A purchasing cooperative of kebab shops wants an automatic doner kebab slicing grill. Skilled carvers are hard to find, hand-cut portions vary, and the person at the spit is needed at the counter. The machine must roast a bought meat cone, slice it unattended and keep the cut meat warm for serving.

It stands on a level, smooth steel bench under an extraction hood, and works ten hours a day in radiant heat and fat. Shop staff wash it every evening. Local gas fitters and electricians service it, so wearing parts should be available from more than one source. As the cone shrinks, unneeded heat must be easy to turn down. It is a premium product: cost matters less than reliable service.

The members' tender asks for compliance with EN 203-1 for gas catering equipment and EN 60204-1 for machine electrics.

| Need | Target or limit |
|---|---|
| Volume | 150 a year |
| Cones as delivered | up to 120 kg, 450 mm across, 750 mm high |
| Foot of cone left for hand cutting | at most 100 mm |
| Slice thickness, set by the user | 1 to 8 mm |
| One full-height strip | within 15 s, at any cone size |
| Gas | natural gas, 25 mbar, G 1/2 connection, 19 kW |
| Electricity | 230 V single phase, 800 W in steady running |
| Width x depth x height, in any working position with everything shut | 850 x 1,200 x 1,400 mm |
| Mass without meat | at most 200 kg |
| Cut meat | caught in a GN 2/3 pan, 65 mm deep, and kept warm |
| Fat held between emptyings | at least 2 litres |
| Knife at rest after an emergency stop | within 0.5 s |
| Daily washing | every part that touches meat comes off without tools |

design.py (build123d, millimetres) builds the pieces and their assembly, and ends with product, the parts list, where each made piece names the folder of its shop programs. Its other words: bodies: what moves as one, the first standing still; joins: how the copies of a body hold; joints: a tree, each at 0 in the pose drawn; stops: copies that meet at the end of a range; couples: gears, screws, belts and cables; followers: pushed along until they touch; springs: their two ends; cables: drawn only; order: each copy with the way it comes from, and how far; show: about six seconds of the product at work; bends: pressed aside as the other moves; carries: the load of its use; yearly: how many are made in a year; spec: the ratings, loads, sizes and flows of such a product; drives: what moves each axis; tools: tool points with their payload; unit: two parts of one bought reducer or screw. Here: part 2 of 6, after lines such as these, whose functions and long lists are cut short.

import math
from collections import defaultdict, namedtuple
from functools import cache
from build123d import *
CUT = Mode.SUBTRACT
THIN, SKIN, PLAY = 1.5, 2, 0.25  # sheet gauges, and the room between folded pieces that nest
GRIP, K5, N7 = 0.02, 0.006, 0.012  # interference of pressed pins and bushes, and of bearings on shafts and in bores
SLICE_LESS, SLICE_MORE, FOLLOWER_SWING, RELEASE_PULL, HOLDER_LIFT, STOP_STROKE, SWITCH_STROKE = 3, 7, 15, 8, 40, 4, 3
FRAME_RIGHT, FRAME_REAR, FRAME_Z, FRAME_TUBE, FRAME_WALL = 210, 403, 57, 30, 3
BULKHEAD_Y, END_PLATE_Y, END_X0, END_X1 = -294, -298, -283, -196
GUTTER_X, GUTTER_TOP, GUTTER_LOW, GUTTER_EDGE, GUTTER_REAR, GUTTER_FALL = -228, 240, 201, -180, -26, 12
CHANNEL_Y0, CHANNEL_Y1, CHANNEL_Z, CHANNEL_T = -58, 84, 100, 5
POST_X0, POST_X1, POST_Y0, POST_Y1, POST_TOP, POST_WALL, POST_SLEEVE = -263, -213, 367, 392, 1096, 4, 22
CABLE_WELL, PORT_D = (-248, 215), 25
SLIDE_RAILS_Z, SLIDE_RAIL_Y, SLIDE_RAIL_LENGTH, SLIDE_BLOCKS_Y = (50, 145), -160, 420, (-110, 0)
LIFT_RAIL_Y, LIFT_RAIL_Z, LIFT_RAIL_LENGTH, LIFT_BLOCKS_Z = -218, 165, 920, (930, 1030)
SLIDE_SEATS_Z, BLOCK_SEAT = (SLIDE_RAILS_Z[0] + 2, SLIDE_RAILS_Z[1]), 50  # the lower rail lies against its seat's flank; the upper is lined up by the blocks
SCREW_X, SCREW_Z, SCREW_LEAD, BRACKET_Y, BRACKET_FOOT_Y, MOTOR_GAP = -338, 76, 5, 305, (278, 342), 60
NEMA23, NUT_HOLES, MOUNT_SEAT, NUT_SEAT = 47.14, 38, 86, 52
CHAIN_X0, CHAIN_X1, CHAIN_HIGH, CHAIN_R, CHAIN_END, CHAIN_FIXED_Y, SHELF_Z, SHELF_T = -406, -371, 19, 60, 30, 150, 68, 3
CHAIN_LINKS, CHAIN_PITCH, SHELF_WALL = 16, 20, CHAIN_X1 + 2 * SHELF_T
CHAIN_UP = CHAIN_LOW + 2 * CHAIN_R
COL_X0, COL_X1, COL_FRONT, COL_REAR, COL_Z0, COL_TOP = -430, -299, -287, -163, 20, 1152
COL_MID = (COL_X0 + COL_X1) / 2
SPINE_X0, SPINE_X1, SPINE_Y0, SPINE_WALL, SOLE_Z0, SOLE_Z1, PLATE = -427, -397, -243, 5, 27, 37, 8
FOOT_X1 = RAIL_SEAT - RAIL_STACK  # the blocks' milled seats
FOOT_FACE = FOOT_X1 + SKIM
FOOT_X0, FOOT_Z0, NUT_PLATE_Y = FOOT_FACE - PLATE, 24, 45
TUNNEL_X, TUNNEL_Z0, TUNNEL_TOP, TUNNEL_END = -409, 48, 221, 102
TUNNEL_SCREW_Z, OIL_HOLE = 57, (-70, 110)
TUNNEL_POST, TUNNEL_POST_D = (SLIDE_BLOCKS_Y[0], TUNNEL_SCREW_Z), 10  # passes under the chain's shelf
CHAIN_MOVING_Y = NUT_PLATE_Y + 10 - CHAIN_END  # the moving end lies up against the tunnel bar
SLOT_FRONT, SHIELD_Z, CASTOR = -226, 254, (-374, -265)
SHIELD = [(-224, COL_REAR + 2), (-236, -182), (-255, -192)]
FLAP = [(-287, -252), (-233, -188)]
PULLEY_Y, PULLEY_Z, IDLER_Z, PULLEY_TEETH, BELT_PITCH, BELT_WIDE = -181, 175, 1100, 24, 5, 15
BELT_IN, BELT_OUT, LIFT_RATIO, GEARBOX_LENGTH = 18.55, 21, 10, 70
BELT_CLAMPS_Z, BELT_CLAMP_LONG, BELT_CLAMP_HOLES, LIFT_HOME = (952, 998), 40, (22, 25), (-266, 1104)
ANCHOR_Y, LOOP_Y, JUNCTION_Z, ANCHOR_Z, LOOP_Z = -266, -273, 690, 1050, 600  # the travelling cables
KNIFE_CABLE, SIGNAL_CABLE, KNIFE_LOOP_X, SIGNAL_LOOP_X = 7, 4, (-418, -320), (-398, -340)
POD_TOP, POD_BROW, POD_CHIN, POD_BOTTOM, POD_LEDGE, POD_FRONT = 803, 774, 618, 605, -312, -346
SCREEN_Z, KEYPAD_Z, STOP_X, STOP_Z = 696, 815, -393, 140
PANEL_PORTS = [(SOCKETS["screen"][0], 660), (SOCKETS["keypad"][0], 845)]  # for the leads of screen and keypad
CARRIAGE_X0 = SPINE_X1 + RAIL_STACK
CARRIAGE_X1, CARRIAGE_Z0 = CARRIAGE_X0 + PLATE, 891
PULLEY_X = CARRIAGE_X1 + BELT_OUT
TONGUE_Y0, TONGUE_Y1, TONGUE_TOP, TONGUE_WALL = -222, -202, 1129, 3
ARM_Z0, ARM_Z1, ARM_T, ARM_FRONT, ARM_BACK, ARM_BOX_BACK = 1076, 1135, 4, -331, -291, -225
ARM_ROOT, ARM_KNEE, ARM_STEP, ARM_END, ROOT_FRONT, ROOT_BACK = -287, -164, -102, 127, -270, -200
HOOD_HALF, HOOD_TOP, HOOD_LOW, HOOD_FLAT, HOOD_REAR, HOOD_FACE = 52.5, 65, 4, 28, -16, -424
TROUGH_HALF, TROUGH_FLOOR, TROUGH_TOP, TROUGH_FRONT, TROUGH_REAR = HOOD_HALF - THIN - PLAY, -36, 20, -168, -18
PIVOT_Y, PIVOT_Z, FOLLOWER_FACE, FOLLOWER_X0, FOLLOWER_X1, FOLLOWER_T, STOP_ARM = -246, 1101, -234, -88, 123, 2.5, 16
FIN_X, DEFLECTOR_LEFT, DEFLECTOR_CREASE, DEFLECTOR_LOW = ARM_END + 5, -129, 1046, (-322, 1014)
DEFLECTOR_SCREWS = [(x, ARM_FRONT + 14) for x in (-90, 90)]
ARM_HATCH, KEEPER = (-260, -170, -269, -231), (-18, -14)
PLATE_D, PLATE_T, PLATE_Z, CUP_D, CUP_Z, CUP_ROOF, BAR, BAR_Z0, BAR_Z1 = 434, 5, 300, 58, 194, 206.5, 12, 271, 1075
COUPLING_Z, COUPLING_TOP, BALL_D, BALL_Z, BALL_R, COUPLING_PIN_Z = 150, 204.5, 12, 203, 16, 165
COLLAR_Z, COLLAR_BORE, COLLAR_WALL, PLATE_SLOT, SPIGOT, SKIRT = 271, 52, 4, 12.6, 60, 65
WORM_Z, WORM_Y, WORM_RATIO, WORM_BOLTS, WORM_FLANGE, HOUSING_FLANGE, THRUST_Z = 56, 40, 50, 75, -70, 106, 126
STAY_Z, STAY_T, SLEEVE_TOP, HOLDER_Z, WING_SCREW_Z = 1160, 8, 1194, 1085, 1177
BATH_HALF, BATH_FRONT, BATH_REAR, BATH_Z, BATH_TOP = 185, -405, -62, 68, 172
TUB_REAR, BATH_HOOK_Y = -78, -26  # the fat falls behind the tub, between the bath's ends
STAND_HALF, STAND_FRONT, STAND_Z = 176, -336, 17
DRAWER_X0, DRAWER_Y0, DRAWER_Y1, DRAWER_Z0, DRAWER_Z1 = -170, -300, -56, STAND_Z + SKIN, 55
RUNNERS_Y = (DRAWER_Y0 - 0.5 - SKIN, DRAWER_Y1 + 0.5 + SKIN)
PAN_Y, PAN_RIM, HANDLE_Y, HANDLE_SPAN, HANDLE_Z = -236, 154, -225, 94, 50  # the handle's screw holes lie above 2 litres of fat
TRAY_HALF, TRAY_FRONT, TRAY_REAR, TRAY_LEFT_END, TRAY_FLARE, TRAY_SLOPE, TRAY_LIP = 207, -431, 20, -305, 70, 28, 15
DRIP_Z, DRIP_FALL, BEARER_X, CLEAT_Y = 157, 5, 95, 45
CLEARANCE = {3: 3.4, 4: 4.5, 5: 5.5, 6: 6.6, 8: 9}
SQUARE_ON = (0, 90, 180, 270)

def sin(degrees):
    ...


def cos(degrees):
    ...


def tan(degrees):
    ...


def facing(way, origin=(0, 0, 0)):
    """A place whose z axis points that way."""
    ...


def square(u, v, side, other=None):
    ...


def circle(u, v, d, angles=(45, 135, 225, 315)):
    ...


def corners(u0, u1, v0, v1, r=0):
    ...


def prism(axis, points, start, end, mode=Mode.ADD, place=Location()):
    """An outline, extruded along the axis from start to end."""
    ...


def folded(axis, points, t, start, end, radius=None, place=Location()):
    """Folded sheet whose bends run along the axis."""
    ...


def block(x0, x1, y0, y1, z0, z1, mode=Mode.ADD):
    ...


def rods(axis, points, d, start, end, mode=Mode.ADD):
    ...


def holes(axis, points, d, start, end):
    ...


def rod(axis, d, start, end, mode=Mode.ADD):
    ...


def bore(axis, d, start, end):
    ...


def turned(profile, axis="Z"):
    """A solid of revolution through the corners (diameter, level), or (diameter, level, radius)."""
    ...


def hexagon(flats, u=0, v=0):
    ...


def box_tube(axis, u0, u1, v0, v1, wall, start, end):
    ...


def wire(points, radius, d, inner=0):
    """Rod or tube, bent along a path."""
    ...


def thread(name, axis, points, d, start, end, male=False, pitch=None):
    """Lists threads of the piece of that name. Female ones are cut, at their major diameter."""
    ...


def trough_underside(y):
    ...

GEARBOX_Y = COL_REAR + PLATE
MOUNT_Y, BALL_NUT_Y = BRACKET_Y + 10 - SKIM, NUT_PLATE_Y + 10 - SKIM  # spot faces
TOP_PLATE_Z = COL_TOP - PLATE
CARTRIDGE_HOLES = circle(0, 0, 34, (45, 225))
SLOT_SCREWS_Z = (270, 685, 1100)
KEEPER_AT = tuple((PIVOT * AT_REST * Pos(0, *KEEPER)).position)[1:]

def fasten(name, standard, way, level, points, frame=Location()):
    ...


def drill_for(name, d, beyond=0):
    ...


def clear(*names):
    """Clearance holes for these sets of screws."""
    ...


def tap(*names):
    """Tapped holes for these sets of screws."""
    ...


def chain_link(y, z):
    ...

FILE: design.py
def make_chain_moving_end():
    with BuildPart() as part:
        chain_link(CHAIN_MOVING_Y, CHAIN_UP)
        block(CHAIN_X0, CHAIN_X1, NUT_PLATE_Y - 3, NUT_PLATE_Y, CHAIN_UP + 8, TUNNEL_TOP - 3)
        clear("Moving end screw")
    return part.part


def make_ball_screw():
    with BuildPart() as part:
        turned([(0, -290), (14, -290), (16, -289), (16, -4), (12, -4), (12, 34), (10, 34), (10, 48), (0, 48)], "Y")
    return part.part


def make_ball_nut():
    with BuildPart() as part:
        turned([(16.06, -32), (28, -32), (28, 0), (48, 0), (48, 10), (16.06, 10)], "Y")
        block(-20, 20, -40, 20, -30, 30, Mode.INTERSECT)
        holes("Y", circle(0, 0, NUT_HOLES), 5.5, 0, 10)
    return part.part


def make_motor_mount():  # carries the screw's fixed bearing and the motor's pilot on one axis, and closes the coupling in
    with BuildPart() as part:
        rear = 10 + MOTOR_GAP
        prism("Y", corners(-30, 30, -30, 30, 4), 10, rear)
        rod("Y", 30, 0, 10)
        bore("Y", 20, 0, 25)
        bore("Y", 32, 25, rear)
        bore("Y", 38.14, rear - 2, rear)
        holes("X", [(40.5, 0), (59.5, 0)], 7, -30, 0)  # for the key of the coupling's clamps
        for start, end in ((10, 22), (rear, rear - 12)):
            thread("Motor mount", "Y", square(0, 0, NEMA23), 5, start, end)
    return part.part


def make_support_sleeve():
    with BuildPart() as part:
        turned([(12, -4), (24, -4), (24, -0.05), (19.94, -0.05), (19.94, 25.05), (24, 25.05), (24, 33), (12, 33)], "Y")
    return part.part


def make_coupling():
    with BuildPart() as part:
        turned([(10, 0), (25, 0), (25, 11), (22, 11), (22, 19), (25, 19), (25, 30), (8, 30), (8, 14), (10, 14)], "Y")
    return part.part


def motor_case(side, length, flange, bolts, pilot, shaft, socket):
    """A flanged motor with its face on z = 0, its body behind it, and a keyed socket on the +x or -x side."""
    prism("Z", corners(-side / 2, side / 2, -side / 2, side / 2, 3), -length, 0)
    for x, y in bolts:
        block(x * 0.76, x * 1.4, y * 0.76, y * 1.4, -length, -flange, CUT)
    block(socket * side / 2, socket * (side / 2 + 10), -9, 9, 4 - length, 28 - length)
    rod("Z", pilot, 0, 1.6)
    holes("Z", bolts, 5.2, -flange, 0)
    bore("Z", shaft + 0.06, -12, 2)
    bore("Z", 30.6, -62.1, -11.9)


def motor_rotor(shaft, length):
    turned([(0, -62), (30, -62), (30, -12), (shaft, -12), (shaft, length), (0, length)])


def make_stepper():  # NEMA 23
    with BuildPart() as part:
        motor_case(57, 97, 5, square(0, 0, NEMA23), 38.1, 8, 1)
    return part.part


def make_stepper_rotor():
    with BuildPart() as part:
        motor_rotor(8, 21)
    return part.part


# ======== Spit and its drive
def make_worm_box():  # size 40
    with BuildPart() as part:
        prism("Z", corners(-50, 50, -50, 71.5, 10), -35.5, 35.5)
        rod("Z", 87, -39, 39)
        rod("Z", SPIGOT, 39, 41.5)
        prism("X", corners(WORM_Y - 30, WORM_Y + 30, -30, 30, 4), WORM_FLANGE, WORM_FLANGE + 10)
        rods("X", [(WORM_Y, 0)], 50, WORM_FLANGE + 10, -50)
        bore("Z", 30.06, -39, 41.5)
        bore("Z", 61, -10.1, 10.1)
        holes("X", [(WORM_Y, 0)], 19.06, WORM_FLANGE, 40.1)
        holes("X", [(WORM_Y, 0)], 38.2, WORM_FLANGE, WORM_FLANGE + 2)
        thread("Worm box", "Z", circle(0, 0, WORM_BOLTS), 6, 39, 29)
        thread("Worm box", "X", square(WORM_Y, 0, NEMA23), 5, WORM_FLANGE, WORM_FLANGE + 10)
    return part.part


def make_worm():
    with BuildPart() as part:
        turned([(8, WORM_FLANGE + 3), (19, WORM_FLANGE + 3), (19, 40), (0, 40), (0, WORM_FLANGE + 23), (8, WORM_FLANGE + 23)], "X")
    return part.part


def make_worm_wheel():
    with BuildPart() as part:
        turned([(18, -39), (30, -39), (30, -10), (60, -10), (60, 10), (30, 10), (30, 39), (18, 39)])
        block(0, 11.8, -3, 3, -39, 39, CUT)
    return part.part


KEY_WIDE, KEY_LONG, KEY_FLOOR = 6, 40, 5.5
SPIT_KEY = corners(-KEY_WIDE / 2, KEY_WIDE / 2, WORM_Z - KEY_LONG / 2, WORM_Z + KEY_LONG / 2, 2.99)


def make_spit_key():  # DIN 6885 A 6 x 6 x 40
    with BuildPart() as part:
        prism("X", SPIT_KEY, KEY_FLOOR, KEY_FLOOR + KEY_WIDE)
    return part.part


SPIT_SHAFT = [(0, 20), (16, 20), (17.97, 21), (17.97, CHANNEL_Z - 2), (24, CHANNEL_Z - 2), (25 + K5, CHANNEL_Z - 1), (25 + K5, THRUST_Z + 11), (32, THRUST_Z + 11),
              (32, COUPLING_Z - 3), (29.6, COUPLING_Z), (19.97, COUPLING_Z), (19.97, 179), (18, 180), (0, 180)]


def make_spit_shaft():
    with BuildPart() as part:
        turned(SPIT_SHAFT)
        prism("X", SPIT_KEY, KEY_FLOOR, 10, CUT)
        holes("X", [(0, COUPLING_PIN_Z)], 6 - GRIP, -10, 10)
    return part.part


HOUSING_TOP, SKIRT_Z = COUPLING_Z - 2, CHANNEL_Z - CHANNEL_T + 0.5
SPIT_HOUSING = [(SPIGOT + 1, SKIRT_Z), (SKIRT - 1, SKIRT_Z), (SKIRT, SKIRT_Z + 0.5), (SKIRT, CHANNEL_Z), (90, CHANNEL_Z), (90, HOUSING_FLANGE - 0.5), (89, HOUSING_FLANGE),
                (60, HOUSING_FLANGE), (60, HOUSING_TOP - 0.5), (59, HOUSING_TOP), (48, HOUSING_TOP), (47, HOUSING_TOP - 0.5), (47, HOUSING_TOP - 7), (42.5, HOUSING_TOP - 7),
                (42.5, THRUST_Z), (30, THRUST_Z), (30, CHANNEL_Z + 14), (40, CHANNEL_Z + 14), (40, CHANNEL_Z + 12), (47 - N7, CHANNEL_Z + 12), (47 - N7, CHANNEL_Z + 0.5),
                (48, CHANNEL_Z), (SPIGOT + 0.03, CHANNEL_Z), (SPIGOT + 0.03, SKIRT_Z + 0.5)]


def make_spit_housing():  # seats for a 6005 and a 51105 bearing and a 32 x 47 seal; its skirt centres on the NMRV040's 60 h8 spigot
    with BuildPart() as part:
        turned(SPIT_HOUSING)
        clear("Worm box screw")
    return part.part


BALLS, CAP_SCREWS = [(x, 0) for x in (-BALL_R, 0, BALL_R)], [(0, y) for y in (-BALL_R, BALL_R)]
COUPLING_BODY = [(21, COUPLING_Z), (53, COUPLING_Z), (54, COUPLING_Z + 0.5), (54, CUP_Z - 1.5), (53, CUP_Z - 1), (49, CUP_Z - 1), (49, COUPLING_TOP), (0, COUPLING_TOP),
                 (0, 182), (20, 182),
                 (20, COUPLING_Z + 0.5)]


def make_coupling_body():
    with BuildPart() as part:
        turned(COUPLING_BODY)
        holes("Z", BALLS, BALL_D, BALL_Z, COUPLING_TOP)
        with Locations(*[(*p, BALL_Z) for p in BALLS]):
            Sphere(BALL_D / 2, mode=CUT)
        holes("Z", CAP_SCREWS, 3, COUPLING_TOP - 10, COUPLING_TOP)
        holes("X", [(0, COUPLING_PIN_Z)], 6 - GRIP, -30, 30)
        with Locations(Rot(0, 0, 25) * facing("-Y", (0, -27, CUP_Z - 5))):
            Cylinder(2, 10, mode=CUT)  # for a hook spanner
    return part.part


def make_ball_cap():
    with BuildPart() as part:
        rod("Z", 48, COUPLING_TOP, COUPLING_TOP + THIN)
        holes("Z", BALLS, 11.7, COUPLING_TOP, COUPLING_TOP + THIN)
        holes("Z", CAP_SCREWS, CLEARANCE[3], COUPLING_TOP, COUPLING_TOP + THIN)
    return part.part


fasten("Ball cap screw", "ISO7380 M3x8", "+Z", COUPLING_TOP + THIN, CAP_SCREWS)


GROOVE_HALF, SCREW_RELIEF = BALL_R + 2, (10, 2)
SPIT_CUP = [(54, CUP_Z), (CUP_D, CUP_Z), (CUP_D, COLLAR_Z - 0.5), (COLLAR_BORE - 0.4, COLLAR_Z - 0.5), (COLLAR_BORE - 0.4, PLATE_Z - 1), (COLLAR_BORE - 2.4, PLATE_Z),
            (17, PLATE_Z), (17, BAR_Z0), (0, BAR_Z0), (0, CUP_ROOF), (49.4, CUP_ROOF), (49.4, CUP_Z + 4)]


def make_spit_cup():
    with BuildPart() as part:
        turned(SPIT_CUP)
        with Locations(*[(x, 0, BALL_Z) for x in (-GROOVE_HALF, GROOVE_HALF)]):
            Sphere(BALL_D / 2, mode=CUT)
        holes("X", [(0, BALL_Z)], BALL_D, -GROOVE_HALF, GROOVE_HALF)  # the groove that the balls drive
        holes("Z", CAP_SCREWS, SCREW_RELIEF[0], CUP_ROOF, CUP_ROOF + SCREW_RELIEF[1])
    return part.part


def make_spit_bar():
    with BuildPart() as part:
        block(-BAR / 2, BAR / 2, -BAR / 2, BAR / 2, BAR_Z0, BAR_Z1)
    return part.part


SPIT_TIP = [(0, 0), (12, 0), (12, 6), (9.9, 8), (9.9, 24), (3, 30), (0, 30)]


def make_spit_tip():
    with BuildPart() as part:
        turned(SPIT_TIP)
    return part.part


def make_meat_plate():
    with BuildPart() as part:
        rod("Z", PLATE_D, 0, PLATE_T)
        prism("Z", corners(-PLATE_SLOT / 2, PLATE_SLOT / 2, -PLATE_SLOT / 2, PLATE_D), 0, PLATE_T, CUT)
    return part.part


def make_plate_collar():  # drops over the cup, so that the plate neither tips nor slides off; slit like the plate
    with BuildPart() as part:
        turned(corners(COLLAR_BORE, COLLAR_BORE + 2 * COLLAR_WALL, COLLAR_Z, PLATE_Z))
        block(-PLATE_SLOT / 2, PLATE_SLOT / 2, 0, CUP_D, COLLAR_Z, PLATE_Z, CUT)
    return part.part


def make_top_stay():
    with BuildPart() as part:
        folded("X", [(POST_Y0, 1015), (POST_Y0, POST_TOP + 4), (280, STAY_Z), (255, STAY_Z)], STAY_T, POST_X0, POST_X1, 12)
        prism("Z", [(POST_X0, 262), (POST_X0, 235, 20), (-85, -18, 30), (20, -18, 17), (20, 18, 17), (-60, 18, 20), (POST_X1, 248, 20), (POST_X1, 262)], STAY_Z - STAY_T, STAY_Z)
        bore("Z", 22.3, STAY_Z - STAY_T, STAY_Z)
        clear("Stay bolt")
    return part.part


STAY_UNDER = STAY_Z - STAY_T
HOLDER_SLEEVE = [(17, STAY_UNDER), (21, STAY_UNDER), (22, STAY_UNDER + 0.5), (22, STAY_Z), (28, STAY_Z), (28, SLEEVE_TOP - 0.5), (27, SLEEVE_TOP), (16, SLEEVE_TOP),
                 (16, STAY_UNDER + 0.5)]


def make_holder_sleeve():
    with BuildPart() as part:
        turned(HOLDER_SLEEVE)
        holes("X", [(0, WING_SCREW_Z)], 6, 0, 15)
    return part.part


HOLDER_PIN = [(15, HOLDER_Z), (21, HOLDER_Z), (22, HOLDER_Z + 0.5), (22, STAY_UNDER - HOLDER_LIFT), (15.9, STAY_UNDER - HOLDER_LIFT), (15.9, SLEEVE_TOP - 0.5),
              (15, SLEEVE_TOP), (0, SLEEVE_TOP),
              (0, HOLDER_Z + 23), (14 - GRIP, HOLDER_Z + 23), (14 - GRIP, HOLDER_Z + 0.5)]


def make_holder_pin():
    with BuildPart() as part:
        turned(HOLDER_PIN)
        thread("Holder pin", "Z", [(0, 0)], 8, SLEEVE_TOP, SLEEVE_TOP - 14)
    return part.part


HOLDER_KNOB = [(0, -12), (6.4, -12), (8, -11.2), (8, -2.5), (6.2, -2.5), (6.2, 0), (20, 0), (28, 12), (28, 14.2), (26.4, 15), (0, 15)]


def make_holder_knob():
    with BuildPart() as part:
        turned(HOLDER_KNOB)
        thread("Holder knob", "Z", [(0, 0)], 8, -12, -2.5, male=True)
    return part.part


def make_holder_screw():  # DIN 316, with its tip on z = 0
    with BuildPart() as part:
        turned([(0, 0), (5, 0), (6, 0.5), (6, 16), (12, 16), (10, 24), (0, 24)])
        prism("Y", [(-5, 17), (5, 17), (16, 26, 3), (13, 33, 3), (0, 23), (-13, 33, 3), (-16, 26, 3)], -1.3, 1.3)
        thread("Holder screw", "Z", [(0, 0)], 6, 0, 16, male=True)
    return part.part


# ======== Water bath and trays
def make_bath_tub():
    with BuildPart() as part:
        folded("X", [(BATH_FRONT, BATH_TOP), (BATH_FRONT, BATH_Z), (TUB_REAR, BATH_Z), (TUB_REAR, PAN_RIM - 2)], SKIN, SKIN - BATH_HALF, BATH_HALF - SKIN)
    return part.part


def make_bath_end():
    with BuildPart() as part:
        y, z = BATH_HOOK_Y, CHANNEL_Z
        hook = [(BATH_REAR, z), (y - 5, z), (y - 4, z - 5, 1), (y + 4, z - 5, 1), (y + 5, z), (y + 5, z + 14, 4), (BATH_REAR, z + 24, 4)]  # drops into the cross channel
        prism("X", [(BATH_FRONT, BATH_TOP), (BATH_FRONT, BATH_Z, 2 * SKIN), (BATH_REAR, BATH_Z, 2 * SKIN), *hook, (BATH_REAR, BATH_TOP)], -SKIN / 2, SKIN / 2)
    return part.part


def make_pan_ledge():
    with BuildPart() as part:
        folded("Y", [(0, PAN_RIM - 20), (0, PAN_RIM), (-16, PAN_RIM)], SKIN, -150, 150)
    return part.part


def make_bath_lug():
    with BuildPart() as part:
        folded("Z", [(BATH_HALF + 8, -340), (BATH_HALF + 8, -310), (BATH_HALF, -310)], THIN, 85, 122)
    return part.part


def stand_side(side):
    """A wall with its foot turned out; its rear end passes under the cross channel."""
    wall = [(side * (STAND_HALF - SKIN), BATH_Z), (side * (STAND_HALF - SKIN), 0), (side * (STAND_HALF + 12), 0)]
    folded("Y", wall[::side], SKIN, STAND_FRONT, RUNNERS_Y[1])
    block(-BATH_HALF, BATH_HALF, TUB_REAR - 6, 0, FRAME_Z - 9, BATH_Z, CUT)


def make_stand_left():
    with BuildPart() as part:
        stand_side(-1)
    return part.part


def make_stand_right():
    with BuildPart() as part:
        stand_side(1)
        block(0, STAND_HALF, RUNNERS_Y[0] + SKIN, 0, DRAWER_Z0 - 0.5, DRAWER_Z1 + 1, CUT)  # the drawer's window
    return part.part


def make_stand_panel():
    with BuildPart() as part:
        prism("Y", corners(SKIN - STAND_HALF, STAND_HALF - SKIN, STAND_Z, BATH_Z), STAND_FRONT, STAND_FRONT + SKIN)
        prism("Y", corners(127, 141, 25, 35, 4.9), STAND_FRONT, STAND_FRONT + SKIN, CUT)
    return part.part


def make_runner():
    with BuildPart() as part:
        half = STAND_HALF - SKIN
        folded("X", [(0, STAND_Z + 16), (0, STAND_Z), (18, STAND_Z)], SKIN, -half, half)
    return part.part


def make_drawer_tub():
    with BuildPart() as part:
        folded("X", [(DRAWER_Y0, DRAWER_Z1), (DRAWER_Y0, DRAWER_Z0), (DRAWER_Y1, DRAWER_Z0), (DRAWER_Y1, DRAWER_Z1)], THIN, DRAWER_X0 + THIN, STAND_HALF)
    return part.part


def make_drawer_end():
    with BuildPart() as part:
        prism("X", [(DRAWER_Y0, DRAWER_Z1), (DRAWER_Y0, DRAWER_Z0, 2 * THIN), (DRAWER_Y1, DRAWER_Z0, 2 * THIN), (DRAWER_Y1, DRAWER_Z1)], DRAWER_X0, DRAWER_X0 + THIN)
    return part.part


def make_drawer_front():
    with BuildPart() as part:
        prism("X", corners(RUNNERS_Y[0] - 6, RUNNERS_Y[1], STAND_Z - 5, DRAWER_Z1 + 1, 2), STAND_HALF, STAND_HALF + SKIN)
        clear("Handle screw")
    return part.part


HEATER_Y, LEAD_X, CONNECTOR_Y, CONNECTOR_D, CONNECTOR_HALF = -252, 110, -15, 22, 32


def make_lead_clamp():  # grips the heater's lead under the rear runner
    with BuildPart() as part:
        block(LEAD_X - 10, LEAD_X + 10, RUNNERS_Y[1] - 18, RUNNERS_Y[1] - 4, 5, STAND_Z)
        holes("Y", [(LEAD_X, CONNECTOR_D / 2)], 6, RUNNERS_Y[1] - 18, RUNNERS_Y[1])
    return part.part


def make_connector_half():  # lies sheltered under the cross channel, and parts to take the bath away
    with BuildPart() as part:
        turned([(0, 0), (CONNECTOR_D, 0), (CONNECTOR_D, 20), (12, CONNECTOR_HALF), (0, CONNECTOR_HALF)])
    return part.part


def make_drawer_handle():
    with BuildPart() as part:
        half = HANDLE_SPAN / 2
        prism("Z", [(0, -half - 12), (46, -half - 6, 10), (46, half + 6, 10), (0, half + 12), (0, half - 9), (32, half - 9, 6), (32, 9 - half, 6), (0, 9 - half)], -10, 10)
        thread("Drawer handle", "X", [(-half, 0), (half, 0)], 6, 0, 14)
    return part.part


def make_heater():
    with BuildPart() as part:
        block(-130, 130, -80, 80, -3, 0)
        block(-25, 25, -80, -54, -22, -3)  # thermostat, ahead of the drawer
    return part.part


def make_meat_pan():  # GN 2/3, 65 deep, with sunk handles under the lids
    with BuildPart() as part:
        prism("Z", corners(-177, 177, -162.5, 162.5, 12), 0, 0.8)
        prism("Z", corners(-163, 163, -148.5, 148.5, 25), -64, 0)
        prism("Z", corners(-162.2, 162.2, -147.7, 147.7, 24.2), -63.2, 0.8, CUT)
        for side in (-1, 1):
            wire([(side * x, y, -10) for x, y in ((162.6, -50), (130, -50), (130, 50), (162.6, 50))], 10, 5)
    return part.part


def make_pan_lid():
    with BuildPart() as part:
        folded("X", [(-164, 0), (164, 0), (164, 8)], THIN, 1, 177)
        prism("Z", corners(164, 171, -15, 15, 3), 0, THIN, CUT)
    return part.part


def make_tray():
    with BuildPart() as part:
        z, inner, front_inner, gap = BATH_TOP + THIN, BATH_HALF - 4, BATH_FRONT + 2, 1.5
        slant = TRAY_FLARE / cos(TRAY_SLOPE)
        rim = (TRAY_FLARE, z + slant * sin(TRAY_SLOPE))
        flare = [(rim[0] + TRAY_LIP * sin(TRAY_SLOPE), rim[1] - TRAY_LIP * cos(TRAY_SLOPE)), rim, (0, z), (-20, z)]
        prism("Z", [(-TRAY_HALF + 4, TRAY_FRONT + 4), (TRAY_HALF - 4, TRAY_FRONT + 4), (TRAY_HALF - 4, TRAY_REAR), (inner + 3, TRAY_REAR), (inner + 3, front_inner),
                    (-inner - 3, front_inner),
                    (-inner - 3, BATH_REAR), (END_X1 + 2, BATH_REAR), (END_X1 + 2, TRAY_LEFT_END), (-TRAY_HALF + 4, TRAY_LEFT_END)], BATH_TOP, z)
        # Three flared wings with turned-down lips, mitred at the front corners
        wings = [(TRAY_HALF, 0, TRAY_FRONT, TRAY_REAR, [-1]), (-TRAY_FRONT, -90, -TRAY_HALF, TRAY_HALF, [-1, 1]), (TRAY_HALF, 180, -TRAY_LEFT_END, -TRAY_FRONT, [1])]
        for root, turn, start, end, mitred in wings:
            on_flare, wide = Pos(root, 0, z) * Rot(0, -TRAY_SLOPE, 0), TRAY_FLARE - 3
            with BuildPart(mode=Mode.PRIVATE) as wing:
                folded("Y", [(root + u, v) for u, v in flare], THIN, start - wide * (-1 in mitred), end + wide * (1 in mitred))
                for side in mitred:
                    y = end - gap if side > 0 else start + gap
                    mitre = [(-30, y), (2, y), (slant - 4, y + side * (wide + gap)), (slant - 4, y + side * slant), (-30, y + side * slant)]
                    prism("Z", mitre, -2 * THIN, 20, CUT, on_flare)
            add(Rot(0, 0, turn) * wing.part)
        # Lips that locate it in the bath
        folded("Y", [(inner + 6, z), (inner - THIN, z), (inner - THIN, z - 13)], THIN, front_inner + 16, TRAY_REAR)
        folded("Y", [(THIN - inner, z - 13), (THIN - inner, z), (-inner - 6, z)], THIN, front_inner + 16, BATH_REAR)
    return part.part


def make_tray_upstand():
    with BuildPart() as part:
        z, rise = BATH_TOP + THIN, TRAY_FLARE * tan(TRAY_SLOPE)
        low = [(-TRAY_HALF - 3, z + 3 * tan(TRAY_SLOPE)), (-TRAY_HALF - TRAY_FLARE + 4, z + rise - 4 * tan(TRAY_SLOPE))]
        prism("Y", low + [(x + 12 * sin(TRAY_SLOPE), v + 12 * cos(TRAY_SLOPE), 2) for x, v in low[::-1]], TRAY_LEFT_END - THIN, TRAY_LEFT_END)
    return part.part


def make_drip_collar():
    with BuildPart() as part:
        turned(corners(57, 60, DRIP_Z - 4, 176))
    return part.part


def make_drip_cleat():  # drops into the bearers' notches and keeps the collar off the coupling
    with BuildPart() as part:
        side = [(BEARER_X + 10, 0), (BEARER_X + 10, -6), (BEARER_X - 2.4, -6), (BEARER_X - 2.4, -9), (BEARER_X - 5, -12)]
        prism("Y", side + [(-x, z) for x, z in side[::-1]], CLEAT_Y, CLEAT_Y + 3)
    return part.part


def make_drip_tray():
    with BuildPart() as part:
        half, rim, wide, rise, front, rear = 165, 196, 211, 18, -66, 318
        folded("Y", [(-wide, rise * (wide - half) / (rim - half)), (-half, 0), (half, 0), (rim, rise)], THIN, front + 4, rear)
        folded("X", [(rear - 20, 0), (rear + 3, 0), (rear + 12, rise)], THIN, 2 - half, half - 2)
        for x, tab in ((-150, 12), (-85, 5), (85, 5), (150, 12)):
            folded("X", [(rear + 9, 12), (rear + 14, rise + 4)], THIN, x - tab / 2, x + tab / 2)
        folded("X", [(front + THIN, -10), (front + THIN, 0), (front + 20, 0)], THIN, 2 - half, half - 2)  # drips into the drawer
        for side, end in ((-1, GUTTER_REAR + 6), (1, 28)):
            prism("Y", [(side * 173, -5), (side * 220, -5), (side * 220, 40), (side * 156, 24.3)], front, end, CUT)  # under the gutter and the tray's ledge
        prism("Y", [(-190, 7.2), (-220, 7.2), (-220, 40), (-180, 24.4)], 200, rear, CUT)  # passes the burner's left upright
        bore("Z", 60.6, 0, THIN)
    return part.part


# ======== Column frame
def make_spine():
    with BuildPart() as part:
        box_tube("Z", SPINE_X0, SPINE_X1, SPINE_Y0, COL_REAR, SPINE_WALL, SOLE_Z1, TOP_PLATE_Z)
        tap("Lift rail screw", "Shield screw", "Junction screw")
        holes("X", [(-200, 70)], 6, SPINE_X1 - SPINE_WALL, SPINE_X1)  # vent
    return part.part


SWITCH_LUG_X = SPINE_X1 - 6


def make_switch_lug():
    with BuildPart() as part:
        y, z = LIFT_HOME
        prism("X", [(SPINE_Y0, z - 12), (SPINE_Y0, z + 12), (y - 11, z + 12, 4), (y - 11, z - 12, 4)], SWITCH_LUG_X - 5, SWITCH_LUG_X)
        holes("X", [LIFT_HOME], 8, SWITCH_LUG_X - 5, SWITCH_LUG_X)
    return part.part

def make_sole():
    with BuildPart() as part:
        prism("Z", [(SPINE_X0, COL_FRONT + SKIN, 6), (FOOT_X0, COL_FRONT + SKIN, 2), (FOOT_X0, COL_REAR), (SPINE_X0, COL_REAR)], SOLE_Z0, SOLE_Z1)
        holes("Z", [CASTOR], 8, SOLE_Z0, SOLE_Z1)
        tap("Shell screw")
    return part.part


def make_motor_plate():
    with BuildPart() as part:
        prism("Y", corners(SPINE_X0, FOOT_X0, SOLE_Z0, TUNNEL_TOP - SKIN), COL_REAR, GEARBOX_Y)
        holes("Y", [(PULLEY_X, PULLEY_Z)], 40.3, COL_REAR, GEARBOX_Y)
        holes("Y", [(SCREW_X, SCREW_Z)], 30, COL_REAR, GEARBOX_Y)
        prism("Y", corners(-365, -335, 110, 134, 4), COL_REAR, GEARBOX_Y, CUT)  # cables
        clear("Gearbox screw")
    return part.part


FOOT_Y = (SLOT_FRONT + 2, NUT_PLATE_Y + 10)
BLOCK_SEATS_Y, FIXTURE_HOLES = SLIDE_BLOCKS_Y[0] - 45, [(y, 92) for y in (-130, -20, 25)]


def make_foot_plate(milled=True):
    with BuildPart() as part:
        prism("X", corners(*FOOT_Y, FOOT_Z0, TUNNEL_TOP - SKIN, 2), FOOT_X0, FOOT_FACE)
        prism("X", corners(SLOT_FRONT - 8, LIFT_RAIL_Y + 7, LIFT_RAIL_Z + 3, LIFT_RAIL_Z + 17, 5), FOOT_X0, FOOT_FACE, CUT)  # for the rail's lowest screw
        holes("X", FIXTURE_HOLES, 6.6, FOOT_X0, FOOT_FACE)
        if milled:  # the blocks' seats, faced after welding
            for z in SLIDE_RAILS_Z:
                prism("X", corners(BLOCK_SEATS_Y, FOOT_Y[1] + 15, z - BLOCK_SEAT / 2, z + BLOCK_SEAT / 2, 9), FOOT_X1, FOOT_FACE, CUT)
            clear("Slide block screw")
    return part.part


def make_nut_plate(milled=True):
    with BuildPart() as part:
        toe, left, low, leg, top = TUNNEL_X + SKIN, SHELF_WALL + 3, TUNNEL_SCREW_Z - 5, TUNNEL_SCREW_Z + 5, SCREW_Z + 31  # its leg reaches under the chain's shelf to the tunnel
        prism("Y", [(toe, low), (FOOT_X0, low), (FOOT_X0, top), (left, top), (left, leg, 8), (toe, leg)], NUT_PLATE_Y, NUT_PLATE_Y + 10)
        holes("Y", [(SCREW_X, SCREW_Z)], 29, NUT_PLATE_Y, NUT_PLATE_Y + 10)
        if milled:  # spot-faced after welding
            holes("Y", [(SCREW_X, SCREW_Z)], NUT_SEAT, BALL_NUT_Y, NUT_PLATE_Y + 10)
            tap("Ball nut screw", "Tunnel screw")
    return part.part


def make_tunnel_bar():
    with BuildPart() as part:
        x, low, top = TUNNEL_X + SKIN, CHAIN_UP + CHAIN_HIGH / 2, TUNNEL_TOP - SKIN
        prism("Y", [(x, low), (FOOT_X0, low), (FOOT_X0, top), (x, top, 2)], NUT_PLATE_Y, NUT_PLATE_Y + 10)
        tap("Moving end screw", "Tunnel screw")
    return part.part


POST_LONG = FOOT_X0 - TUNNEL_X - SKIN


def make_tunnel_post():
    with BuildPart() as part:
        rod("Z", TUNNEL_POST_D, 0, POST_LONG)
        thread("Tunnel post", "Z", [(0, 0)], 5, 0, 12)
    return part.part


TOP_BUFFER = (-335, (TONGUE_Y0 + TONGUE_Y1) / 2)


def make_top_plate():
    with BuildPart() as part:
        prism("Z", corners(SPINE_X0, COL_X1 - 3, COL_FRONT + 3, COL_REAR, 5), TOP_PLATE_Z, COL_TOP)
        prism("Z", corners(SPINE_X1 + 3, CARRIAGE_X0 + 2, LIFT_RAIL_Y - 24, LIFT_RAIL_Y + 24, 2), TOP_PLATE_Z, COL_TOP, CUT)  # the blocks go in here
        holes("Z", [TOP_BUFFER], 6, TOP_PLATE_Z, COL_TOP)
        clear("Tension screw")
        tap("Cap screw")
    return part.part


def make_castor():  # ball, spring and case as one
    with BuildPart() as part:
        turned([(0, 5), (22, 5), (28, 7), (28, 10), (20, 14), (20, SOLE_Z0), (8, SOLE_Z0), (8, SOLE_Z1), (0, SOLE_Z1)])
        with Locations((0, 0, 7.5)):
            Sphere(7.5)
        thread("Castor", "Z", [(0, 0)], 8, SOLE_Z0, SOLE_Z1, male=True)
    return part.part


# ======== Lift drive, with the gearbox's face on z = 0 and its shaft toward +z
def make_gearbox():
    with BuildPart() as part:
        turned([(14.06, 3), (40, 3), (40, 0), (60, 0), (60, -GEARBOX_LENGTH), (24.06, -GEARBOX_LENGTH), (24.06, -30), (44.2, -30), (44.2, -9.9), (14.06, -9.9)])
        prism("Z", corners(-30, 30, -30, 30, 4), -GEARBOX_LENGTH, 15 - GEARBOX_LENGTH)
        bore("Z", 24.06, -GEARBOX_LENGTH, -30)
        bore("Z", 50.1, -GEARBOX_LENGTH, 2 - GEARBOX_LENGTH)
        thread("Lift gearbox", "Z", circle(0, 0, 52, SQUARE_ON), 5, 0, -9.5)
        thread("Lift gearbox", "Z", circle(0, 0, 70), 5, -GEARBOX_LENGTH, 12 - GEARBOX_LENGTH)
    return part.part


def make_planet_carrier():
    with BuildPart() as part:
        turned([(0, -29.9), (44, -29.9), (44, -10), (14, -10), (14, 37), (0, 37)])
        block(4, 9, -2.5, 2.5, 16, 35)
    return part.part


def make_sun_shaft():
    with BuildPart() as part:
        turned([(0, -30.2), (24, -30.2), (24, 3 - GEARBOX_LENGTH), (14, 3 - GEARBOX_LENGTH), (14, 27 - GEARBOX_LENGTH), (0, 27 - GEARBOX_LENGTH)])
    return part.part


def make_servo():
    with BuildPart() as part:
        motor_case(60, 125, 7, circle(0, 0, 70), 50, 14, -1)
    return part.part


def make_servo_rotor():
    with BuildPart() as part:
        motor_rotor(14, 25)
    return part.part


def pulley_rim(inner):
    turned([(inner, -11), (43, -11), (43, -9.5), (2 * BELT_IN, -8.5), (2 * BELT_IN, 8.5), (43, 9.5), (43, 11), (inner, 11)])


def make_drive_pulley():
    with BuildPart() as part:
        pulley_rim(14)
        block(0, 9.3, -2.5, 2.5, -11, 11, CUT)
    return part.part


def make_idler():
    with BuildPart() as part:
        pulley_rim(14.06)
    return part.part


FORK_HALF, FORK_LOW, FORK_TOP, FORK_T, FORK_WIDE, FORK_BEND = 17, IDLER_Z - 12, IDLER_Z + 34, 5, 35, 5


def make_idler_fork():
    with BuildPart() as part:
        rear, front = PULLEY_Y + FORK_HALF, PULLEY_Y - FORK_HALF
        folded("X", [(rear, FORK_LOW), (rear, FORK_TOP), (front, FORK_TOP), (front, FORK_LOW)], FORK_T, PULLEY_X - FORK_WIDE / 2, PULLEY_X + FORK_WIDE / 2, FORK_BEND)
        holes("Y", [(PULLEY_X, IDLER_Z)], 6 - GRIP, front, rear)
        tap("Tension screw")
    return part.part


def make_belt():  # an open length with a clamp for each end; drawn as a ring without teeth
    with BuildPart() as part:
        with BuildSketch(Plane.XZ):
            SlotCenterToCenter(IDLER_Z - PULLEY_Z, 2 * BELT_OUT, rotation=90)
            SlotCenterToCenter(IDLER_Z - PULLEY_Z, 2 * BELT_IN, rotation=90, mode=CUT)
        extrude(amount=BELT_WIDE / 2, both=True)
    return part.part


def make_belt_clamp():  # takes eight teeth of one end
    with BuildPart() as part:
        face, half = PULLEY_X - BELT_IN, BELT_CLAMP_LONG / 2
        block(face, face + 6, PULLEY_Y - 15, PULLEY_Y + 15, -half, half)
        for side in (-1, 1):
            block(CARRIAGE_X1, face, PULLEY_Y + side * 8, PULLEY_Y + side * 15, -half, half)
        holes("X", square(PULLEY_Y, 0, *BELT_CLAMP_HOLES), CLEARANCE[4], CARRIAGE_X1, face + 6)
    return part.part


def make_junction_box():
    with BuildPart() as part:
        prism("Y", corners(SPINE_X0, SPINE_X0 + 56, JUNCTION_Z, JUNCTION_Z + 80, 4), COL_FRONT + 5, SPINE_Y0)
        block(SPINE_X0 + 6, SPINE_X1 - 6, SPINE_Y0 - 4, SPINE_Y0, JUNCTION_Z, JUNCTION_Z + 110)
        clear("Junction screw")
    return part.part


def make_cable_anchor():
    with BuildPart() as part:
        z = ANCHOR_Z
        block(CARRIAGE_X1, KNIFE_LOOP_X[1] + 8, ANCHOR_Y - 14, ANCHOR_Y + 8, z, z + 14)
        block(CARRIAGE_X1, CARRIAGE_X1 + 4, ANCHOR_Y - 8, ANCHOR_Y + 8, z, z + 47)
        holes("Z", [(KNIFE_LOOP_X[1], LOOP_Y)], KNIFE_CABLE, z, z + 14)
        holes("Z", [(SIGNAL_LOOP_X[1], LOOP_Y)], SIGNAL_CABLE, z, z + 14)
        clear("Anchor screw")
    return part.part


# ======== Column skin and controls
def make_column_shell():
    with BuildPart() as part:
        folded("Z", [(COL_X0, COL_REAR + 2), (COL_X0, COL_FRONT), (COL_X1, COL_FRONT), (COL_X1, SLOT_FRONT)], SKIN, COL_Z0, COL_TOP, 3)
        holes("Y", [(STOP_X, STOP_Z)], 22.5, COL_FRONT, COL_FRONT + SKIN)
        holes("Y", PANEL_PORTS, 16, COL_FRONT, COL_FRONT + SKIN)
        clear("Shell screw")
        drill_for("Pod screw", 5.4)
        drill_for("Front brush screw", 5.5)
    return part.part


def make_heat_shield():
    with BuildPart() as part:
        folded("Z", [*SHIELD[::-1], (SPINE_X0, COL_REAR + 2)], 2, TUNNEL_TOP + 3, COL_TOP)
        block(COL_X1 + 1, -200, -200, -150, TUNNEL_TOP, SHIELD_Z, CUT)
        clear("Shield screw")
        drill_for("Rear brush screw", 5.5)
    return part.part


def make_column_cap():
    with BuildPart() as part:
        rear, (a, b) = COL_REAR + 2, FLAP
        prism("Z", [(COL_X0, COL_FRONT, 5), (COL_X1, COL_FRONT, 5), (COL_X1, -252), a, b, (-224, -172), (-224, rear, 3), (COL_X0, rear, 4)], COL_TOP, COL_TOP + 2)
        edge = Pos(*a) * Rot(0, 0, math.degrees(math.atan2(b[1] - a[1], b[0] - a[0])) - 90)
        folded("Y", [(13, COL_TOP - 8), (3, COL_TOP + 2), (-1, COL_TOP + 2)], 2, 2, math.dist(a, b) - 2, place=edge)  # drip flap over the slot
        holes("Z", [(PULLEY_X + x, PULLEY_Y) for x in (-10, 10)], 11, COL_TOP, COL_TOP + 2)
        clear("Cap screw")
    return part.part


BRUSH_X, BRUSH_SEAT, BRUSH_Z = COL_X1 - 5, COL_REAR - THIN, (TUNNEL_TOP + 3, TOP_PLATE_Z - 6)


def make_front_brush():
    with BuildPart() as part:
        x = COL_X1 - SKIN
        block(x - 7, x, SLOT_FRONT - 15, SLOT_FRONT - 1, *BRUSH_Z)
        block(BRUSH_X - 1.5, BRUSH_X + 1.5, SLOT_FRONT - 1, TONGUE_Y0 - 0.5, *BRUSH_Z)
        thread("Front brush", "X", [(SLOT_FRONT - 8, z) for z in SLOT_SCREWS_Z], 4, x, x - 7)
    return part.part


def make_belt_guard():  # stands between the slot and the belt, against fingers and fat
    with BuildPart() as part:
        folded("Z", [(COL_X1 + 1, COL_REAR), (BRUSH_X - 8.5, COL_REAR), (BRUSH_X - 8.5, TONGUE_Y1 + 3)], THIN, *BRUSH_Z)
        drill_for("Rear brush screw", 5.5)
    return part.part


def make_rear_brush():
    with BuildPart() as part:
        block(BRUSH_X - 4, BRUSH_X + 4, BRUSH_SEAT - 14, BRUSH_SEAT, *BRUSH_Z)
        block(BRUSH_X - 0.75, BRUSH_X + 0.75, BRUSH_SEAT - 14, BRUSH_SEAT - 10, BRUSH_Z[0] + 1, BRUSH_Z[1] - 1, CUT)
        thread("Rear brush", "Y", [(BRUSH_X, z) for z in SLOT_SCREWS_Z], 4, BRUSH_SEAT, BRUSH_SEAT - 9)
    return part.part


def make_bristles():  # they close the slot, and part where the arm's tongue stands
    with BuildPart() as part:
        root, tips, parted = BRUSH_SEAT - 10, TONGUE_Y0 + 10, TONGUE_Y1 + 0.5
        low, top = BRUSH_Z[0] + 1, BRUSH_Z[1] - 1
        prism("X", [(root, low), (tips, low), (tips, TONGUE_TOP - 60), (parted, TONGUE_TOP - 52), (parted, top), (root, top)], BRUSH_X - 0.75, BRUSH_X + 0.75)
    return part.part


def make_tunnel():
    with BuildPart() as part:
        folded("Y", [(FOOT_X1 - 0.5, TUNNEL_TOP), (TUNNEL_X, TUNNEL_TOP), (TUNNEL_X, TUNNEL_Z0), (TUNNEL_X + 15, TUNNEL_Z0)], SKIN, GEARBOX_Y, TUNNEL_END)
        clear("Tunnel screw")
        holes("X", [OIL_HOLE], 8, TUNNEL_X, TUNNEL_X + SKIN)  # with the column run in by 150, a spout reaches the ball screw through the chain's loop
    return part.part


POD_SIDE = [(COL_FRONT, POD_TOP), (POD_LEDGE, POD_TOP), (POD_FRONT, POD_BROW), (POD_FRONT, POD_CHIN), (COL_FRONT, POD_BOTTOM)]


def make_pod():
    with BuildPart() as part:
        flange = COL_FRONT - THIN
        low = on_line(*POD_SIDE[-2:], flange)
        folded("X", [(flange, POD_TOP + 12), (flange, POD_TOP), *POD_SIDE[1:-1], low, (flange, POD_BOTTOM - 12)], THIN, COL_X0 + THIN, COL_X1 - THIN)
        prism("Y", corners(COL_MID - 46.5, COL_MID + 46.5, SCREEN_Z - 59.5, SCREEN_Z + 59.5, 1), POD_FRONT, POD_FRONT + THIN, CUT)
        clear("Pod screw")
    return part.part


def make_pod_cheek():
    with BuildPart() as part:
        prism("X", [POD_SIDE[0], *[(*p, 2 * THIN) for p in POD_SIDE[1:-1]], POD_SIDE[-1]], 0, THIN)
    return part.part


def make_screen():
    with BuildPart() as part:
        prism("Y", corners(-53.5, 53.5, -66, 66, 2), -4, 0)
        block(-46, 46, 0, 32, -59, 59)
        block(-36, 30, -4, -3, -51, 38, CUT)
    return part.part


def make_screen_glass():
    with BuildPart() as part:
        block(-36, 30, -3.6, -3, -51, 38)
    return part.part


def make_screen_clamp():
    with BuildPart() as part:
        block(-52, 52, THIN, 8, -65, 65)
        block(-46, 46, THIN, 8, -59, 59, CUT)
    return part.part


def make_keypad():
    with BuildPart() as part:
        with BuildSketch(Plane.XZ):
            with BuildLine():
                Polyline((-43, 91), (-32.5, 1), (32.5, 1), (43, 91))
                ThreePointArc((43, 91), (0, 107), (-43, 91))
            make_face()
        extrude(amount=1)
    return part.part


def make_key():
    with BuildPart() as part:
        turned([(0, 0), (17, 0), (17, 0.6), (13, 1.6), (0, 2)])
    return part.part


def make_stop_body():
    with BuildPart() as part:
        prism("Z", corners(-21, 21, -27, 27, 2), 0, 1.5)
        turned([(14.1, -20), (0, -20), (0, -38), (22, -38), (22, 1.5), (29, 1.5), (29, 12), (14.1, 12)])
        bore("Z", 14.1, 0, 1.5)
        thread("Stop button", "Z", [(0, 0)], 22, 0, -14, male=True, pitch=1)
    return part.part


def make_stop_head():
    with BuildPart() as part:
        turned([(0, STOP_STROKE - 20), (14, STOP_STROKE - 20), (14, 12 + STOP_STROKE), (28, 12 + STOP_STROKE), (28, 20), (40, 21), (40, 29, 3), (0, 32)])
    return part.part


def make_ring_nut(name, d, flats, pitch, high=4):
    with BuildPart() as part:
        prism("Z", hexagon(flats), 0, high)
        thread(name, "Z", [(0, 0)], d, 0, high, pitch=pitch)
    return part.part


# ======== Arm
def make_carriage():
    with BuildPart() as part:
        front, rear, top, tab = LIFT_RAIL_Y - 26, LIFT_RAIL_Y + 24, TONGUE_TOP - 1, PULLEY_Y + 17
        low, high = BELT_CLAMPS_Z[0] - 25, BELT_CLAMPS_Z[1] + 25
        prism("X", [(front, CARRIAGE_Z0, 3), (rear, CARRIAGE_Z0, 3), (rear, low, 3), (tab, low, 3), (tab, high, 3), (rear, high, 3), (rear, top + 6, 3),
                    (front, top + 6, 3), (ANCHOR_Y - 12, 1100, 3), (ANCHOR_Y - 12, ANCHOR_Z, 3), (front, ANCHOR_Z - 30, 3)], CARRIAGE_X0, CARRIAGE_X1)
        clear("Lift block screw")
        tap("Belt clamp screw", "Anchor screw")
    return part.part


TONGUE_PORT = (-331, TONGUE_TOP - 25)


def make_tongue():
    with BuildPart() as part:
        box_tube("X", TONGUE_Y0, TONGUE_Y1, TONGUE_TOP - 50, TONGUE_TOP, TONGUE_WALL, CARRIAGE_X1, ARM_ROOT)
        holes("Y", [TONGUE_PORT], PORT_D, TONGUE_Y0, TONGUE_Y0 + TONGUE_WALL)
    return part.part


ARM_PLAN = [(ARM_ROOT, ROOT_FRONT), (ARM_KNEE, ARM_FRONT, 4), (ARM_END, ARM_FRONT), (ARM_END, ARM_BACK), (ARM_STEP, ARM_BACK), (ARM_STEP, ARM_BOX_BACK), (ARM_ROOT, ROOT_BACK)]
WALL_Z = (ARM_Z0 + ARM_T, ARM_Z1 - ARM_T)


def on_line(a, b, x):
    return (x, a[1] + (b[1] - a[1]) * (x - a[0]) / (b[0] - a[0]))


def make_arm_floor():
    with BuildPart() as part:
        prism("Z", ARM_PLAN, ARM_Z0, WALL_Z[0])
        prism("Z", corners(*ARM_HATCH, 8), ARM_Z0, WALL_Z[0], CUT)
        tap("Arm hatch screw")
    return part.part


def make_arm_hatch():  # the cables are drawn in and the sensor is plugged through this
    with BuildPart() as part:
        x0, x1, y0, y1 = ARM_HATCH
        prism("Z", corners(x0 - 12, x1 + 12, y0 - 6, y1 + 6, 6), ARM_Z0 - THIN, ARM_Z0)
        clear("Arm hatch screw")
    return part.part


def make_arm_roof():
    with BuildPart() as part:
        prism("Z", ARM_PLAN, WALL_Z[1], ARM_Z1)
        block(-TROUGH_HALF, ARM_END, ARM_FRONT, ARM_BACK, WALL_Z[1], ARM_Z1, CUT)
        holes("Z", DEFLECTOR_SCREWS[:1], 4, WALL_Z[1], ARM_Z1)
    return part.part


def make_arm_end_roof():
    with BuildPart() as part:
        block(TROUGH_HALF, ARM_END, ARM_FRONT, ARM_BACK, WALL_Z[1], ARM_Z1)
        holes("Z", DEFLECTOR_SCREWS[1:], 4, WALL_Z[1], ARM_Z1)
    return part.part


def make_arm_root():
    with BuildPart() as part:
        prism("X", corners(ROOT_FRONT, ROOT_BACK - 0.7, *WALL_Z), ARM_ROOT, ARM_ROOT + 5)
        prism("X", corners(TONGUE_Y0 + 2, TONGUE_Y1 - 3, TONGUE_TOP - 42, TONGUE_TOP - 8, 4), ARM_ROOT, ARM_ROOT + 5, CUT)
    return part.part


def make_arm_front():
    with BuildPart() as part:
        folded("Z", [on_line(*ARM_PLAN[:2], ARM_ROOT + 5), ARM_PLAN[1][:2], ARM_PLAN[2]], 2, *WALL_Z)
        block(-TROUGH_HALF, TROUGH_HALF, ARM_FRONT, ARM_FRONT + 2, trough_underside(ARM_FRONT), ARM_Z1, CUT)
    return part.part


def make_arm_back():
    with BuildPart() as part:
        block(ARM_STEP - 5, ARM_END, ARM_BACK - 2, ARM_BACK, *WALL_Z)
        block(-TROUGH_HALF, TROUGH_HALF, ARM_BACK - 2, ARM_BACK, trough_underside(ARM_BACK - 2), ARM_Z1, CUT)
    return part.part


def make_arm_box_back():
    with BuildPart() as part:
        folded("Z", [on_line(*ARM_PLAN[5:], x) for x in (ARM_STEP - 5, ARM_ROOT + 5.3)], 2, *WALL_Z)
    return part.part


def make_arm_bulkhead():
    with BuildPart() as part:
        block(ARM_STEP - 5, ARM_STEP, ARM_BACK, ARM_BOX_BACK, *WALL_Z)
        holes("X", [(PIVOT_Y, PIVOT_Z)], 24.3, ARM_STEP - 5, ARM_STEP)
        tap("Cartridge screw")
    return part.part


def make_arm_end():
    with BuildPart() as part:
        prism("X", [(ARM_FRONT, ARM_Z0), (-228, ARM_Z0, 6), (-228, ARM_Z1, 6), (ARM_FRONT, ARM_Z1)], ARM_END, FIN_X)
        thread("Arm end", "X", [(PIVOT_Y, PIVOT_Z)], 14, ARM_END, FIN_X, pitch=1)
        holes("X", [(PIVOT_Y - STOP_ARM, PIVOT_Z)], 5 - GRIP, ARM_END, FIN_X)
        holes("X", [KEEPER_AT], 4 - GRIP, ARM_END, FIN_X)
    return part.part


def make_deflector():
    with BuildPart() as part:
        face, top, outer = ARM_FRONT - 2 * SKIN, ARM_Z1 + SKIN, FIN_X + SKIN
        folded("X", [(face, ARM_Z1 - 5), (face, DEFLECTOR_CREASE), DEFLECTOR_LOW], SKIN, DEFLECTOR_LEFT + 4, FIN_X - SKIN)
        for start, end in ((DEFLECTOR_LEFT + 4, -HOOD_HALF - 1), (HOOD_HALF + 1, FIN_X - 4)):  # hooks over the arm
            folded("X", [(ARM_FRONT + 24, top), (face, top), (face, ARM_Z1 - 10)], SKIN, start, end)
        # The tall fin on the right, with its tip turned in
        folded("Z", [(FIN_X - 10, face), (outer, face), (outer, ARM_FRONT + 10)], SKIN, DEFLECTOR_CREASE + 3, ARM_Z1 - 5)
        prism("X", [(ARM_FRONT + 4, DEFLECTOR_CREASE + 3), (DEFLECTOR_LOW[0] + 1, DEFLECTOR_LOW[1], 2), (-221, DEFLECTOR_LOW[1], 5), (-210, 1200, 5),
                    (-226, 1216), (-252, 1216), (ARM_FRONT + 4, ARM_Z1 - 2)], FIN_X, outer)
        folded("Y", [(outer, 1210), (outer, 1222), (outer - 12, 1229)], SKIN, -252, -226)
        # The short wing on the left
        wing = Pos(DEFLECTOR_LEFT, face) * Rot(0, 0, 105)
        folded("Z", [(DEFLECTOR_LEFT + 10 * cos(105), face + 10 * sin(105)), (DEFLECTOR_LEFT, face), (DEFLECTOR_LEFT + 10, face)], SKIN, DEFLECTOR_CREASE + 3, ARM_Z0 - 2)
        prism("Y", [(6, ARM_Z0 - 2), (6, DEFLECTOR_CREASE + 3), (24, DEFLECTOR_LOW[1], 2), (66, DEFLECTOR_LOW[1], 4), (90, 1055, 4), (60, ARM_Z0 - 2)], -SKIN, 0, place=wing)
        block(-HOOD_HALF - 1, HOOD_HALF + 1, face, ARM_FRONT, 1085, top, CUT)
        block(-87, 87, face, ARM_FRONT, 1084, 1086.5, CUT)
        # Open slots: it draws off forward for washing once two knurled screws are eased
        prism("X", corners(PIVOT_Y - 9.5, -190, PIVOT_Z - 9.5, PIVOT_Z + 9.5, 9.4), FIN_X, outer, CUT)
        for x, y in DEFLECTOR_SCREWS:
            prism("Z", corners(x - 2.3, x + 2.3, y - 2.3, y + 20, 2.2), ARM_Z1, top, CUT)
    return part.part


def make_deflector_screw():  # DIN 653
    with BuildPart() as part:
        turned([(0, -8), (4, -8), (4, 0), (16, 0), (16, 3), (15, 3.5), (0, 3.5)])
        thread("Deflector screw", "Z", [(0, 0)], 4, 0, -8, male=True)
    return part.part


# ======== Follower, drawn along x about its own axis
def make_follower():
    with BuildPart() as part:
        face, ear = FOLLOWER_FACE - PIVOT_Y, -STOP_ARM - 6
        folded("Z", [(FOLLOWER_X1, ear), (FOLLOWER_X1, face), (FOLLOWER_X0, face), (FOLLOWER_X0, ear)], FOLLOWER_T, -35, 12)
        prism("Y", [(-55, 12), (-25, -6, 10), (25, -6, 10), (55, 12)], 0, face, CUT)  # gauge edge under the blade
        block(FOLLOWER_X0, FOLLOWER_X0 + FOLLOWER_T, -TANG_HALF - 0.1, TANG_HALF + 0.1, -4.1, 4.1, CUT)
        bore("X", 6.2, FOLLOWER_X1 - FOLLOWER_T, FOLLOWER_X1)
        reach = STOP_ARM * sin(FOLLOWER_SWING) + 2.5
        block(FOLLOWER_X1 - FOLLOWER_T, FOLLOWER_X1, ear, 4.5 - STOP_ARM, -reach, reach, CUT)  # fork round the stop pin
        # This notch passes the keeper only at rest, so the meat can't push the follower off its tang
        block(FOLLOWER_X1 - FOLLOWER_T, FOLLOWER_X1, ear, KEEPER[0] + 2.4, KEEPER[1] - 2.4, KEEPER[1] + 2.4, CUT)
    return part.part


CARTRIDGE_BODY = [(12, -23), (23, -23), (24, -22.5), (24, 0), (44, 0), (44, 4), (17, 4), (16 - N7, 3.5), (16 - N7, -6), (13, -6), (13, -13), (12, -13)]


def make_cartridge():  # seats two 688 bearings
    with BuildPart() as part:
        turned(CARTRIDGE_BODY, "X")
        holes("X", CARTRIDGE_HOLES, CLEARANCE[4], 0, 4)
    return part.part


TANG_X, TANG_HALF, SENSOR_FLAT = FOLLOWER_X0 - ARM_STEP, 1.8, (-16, 1.5)
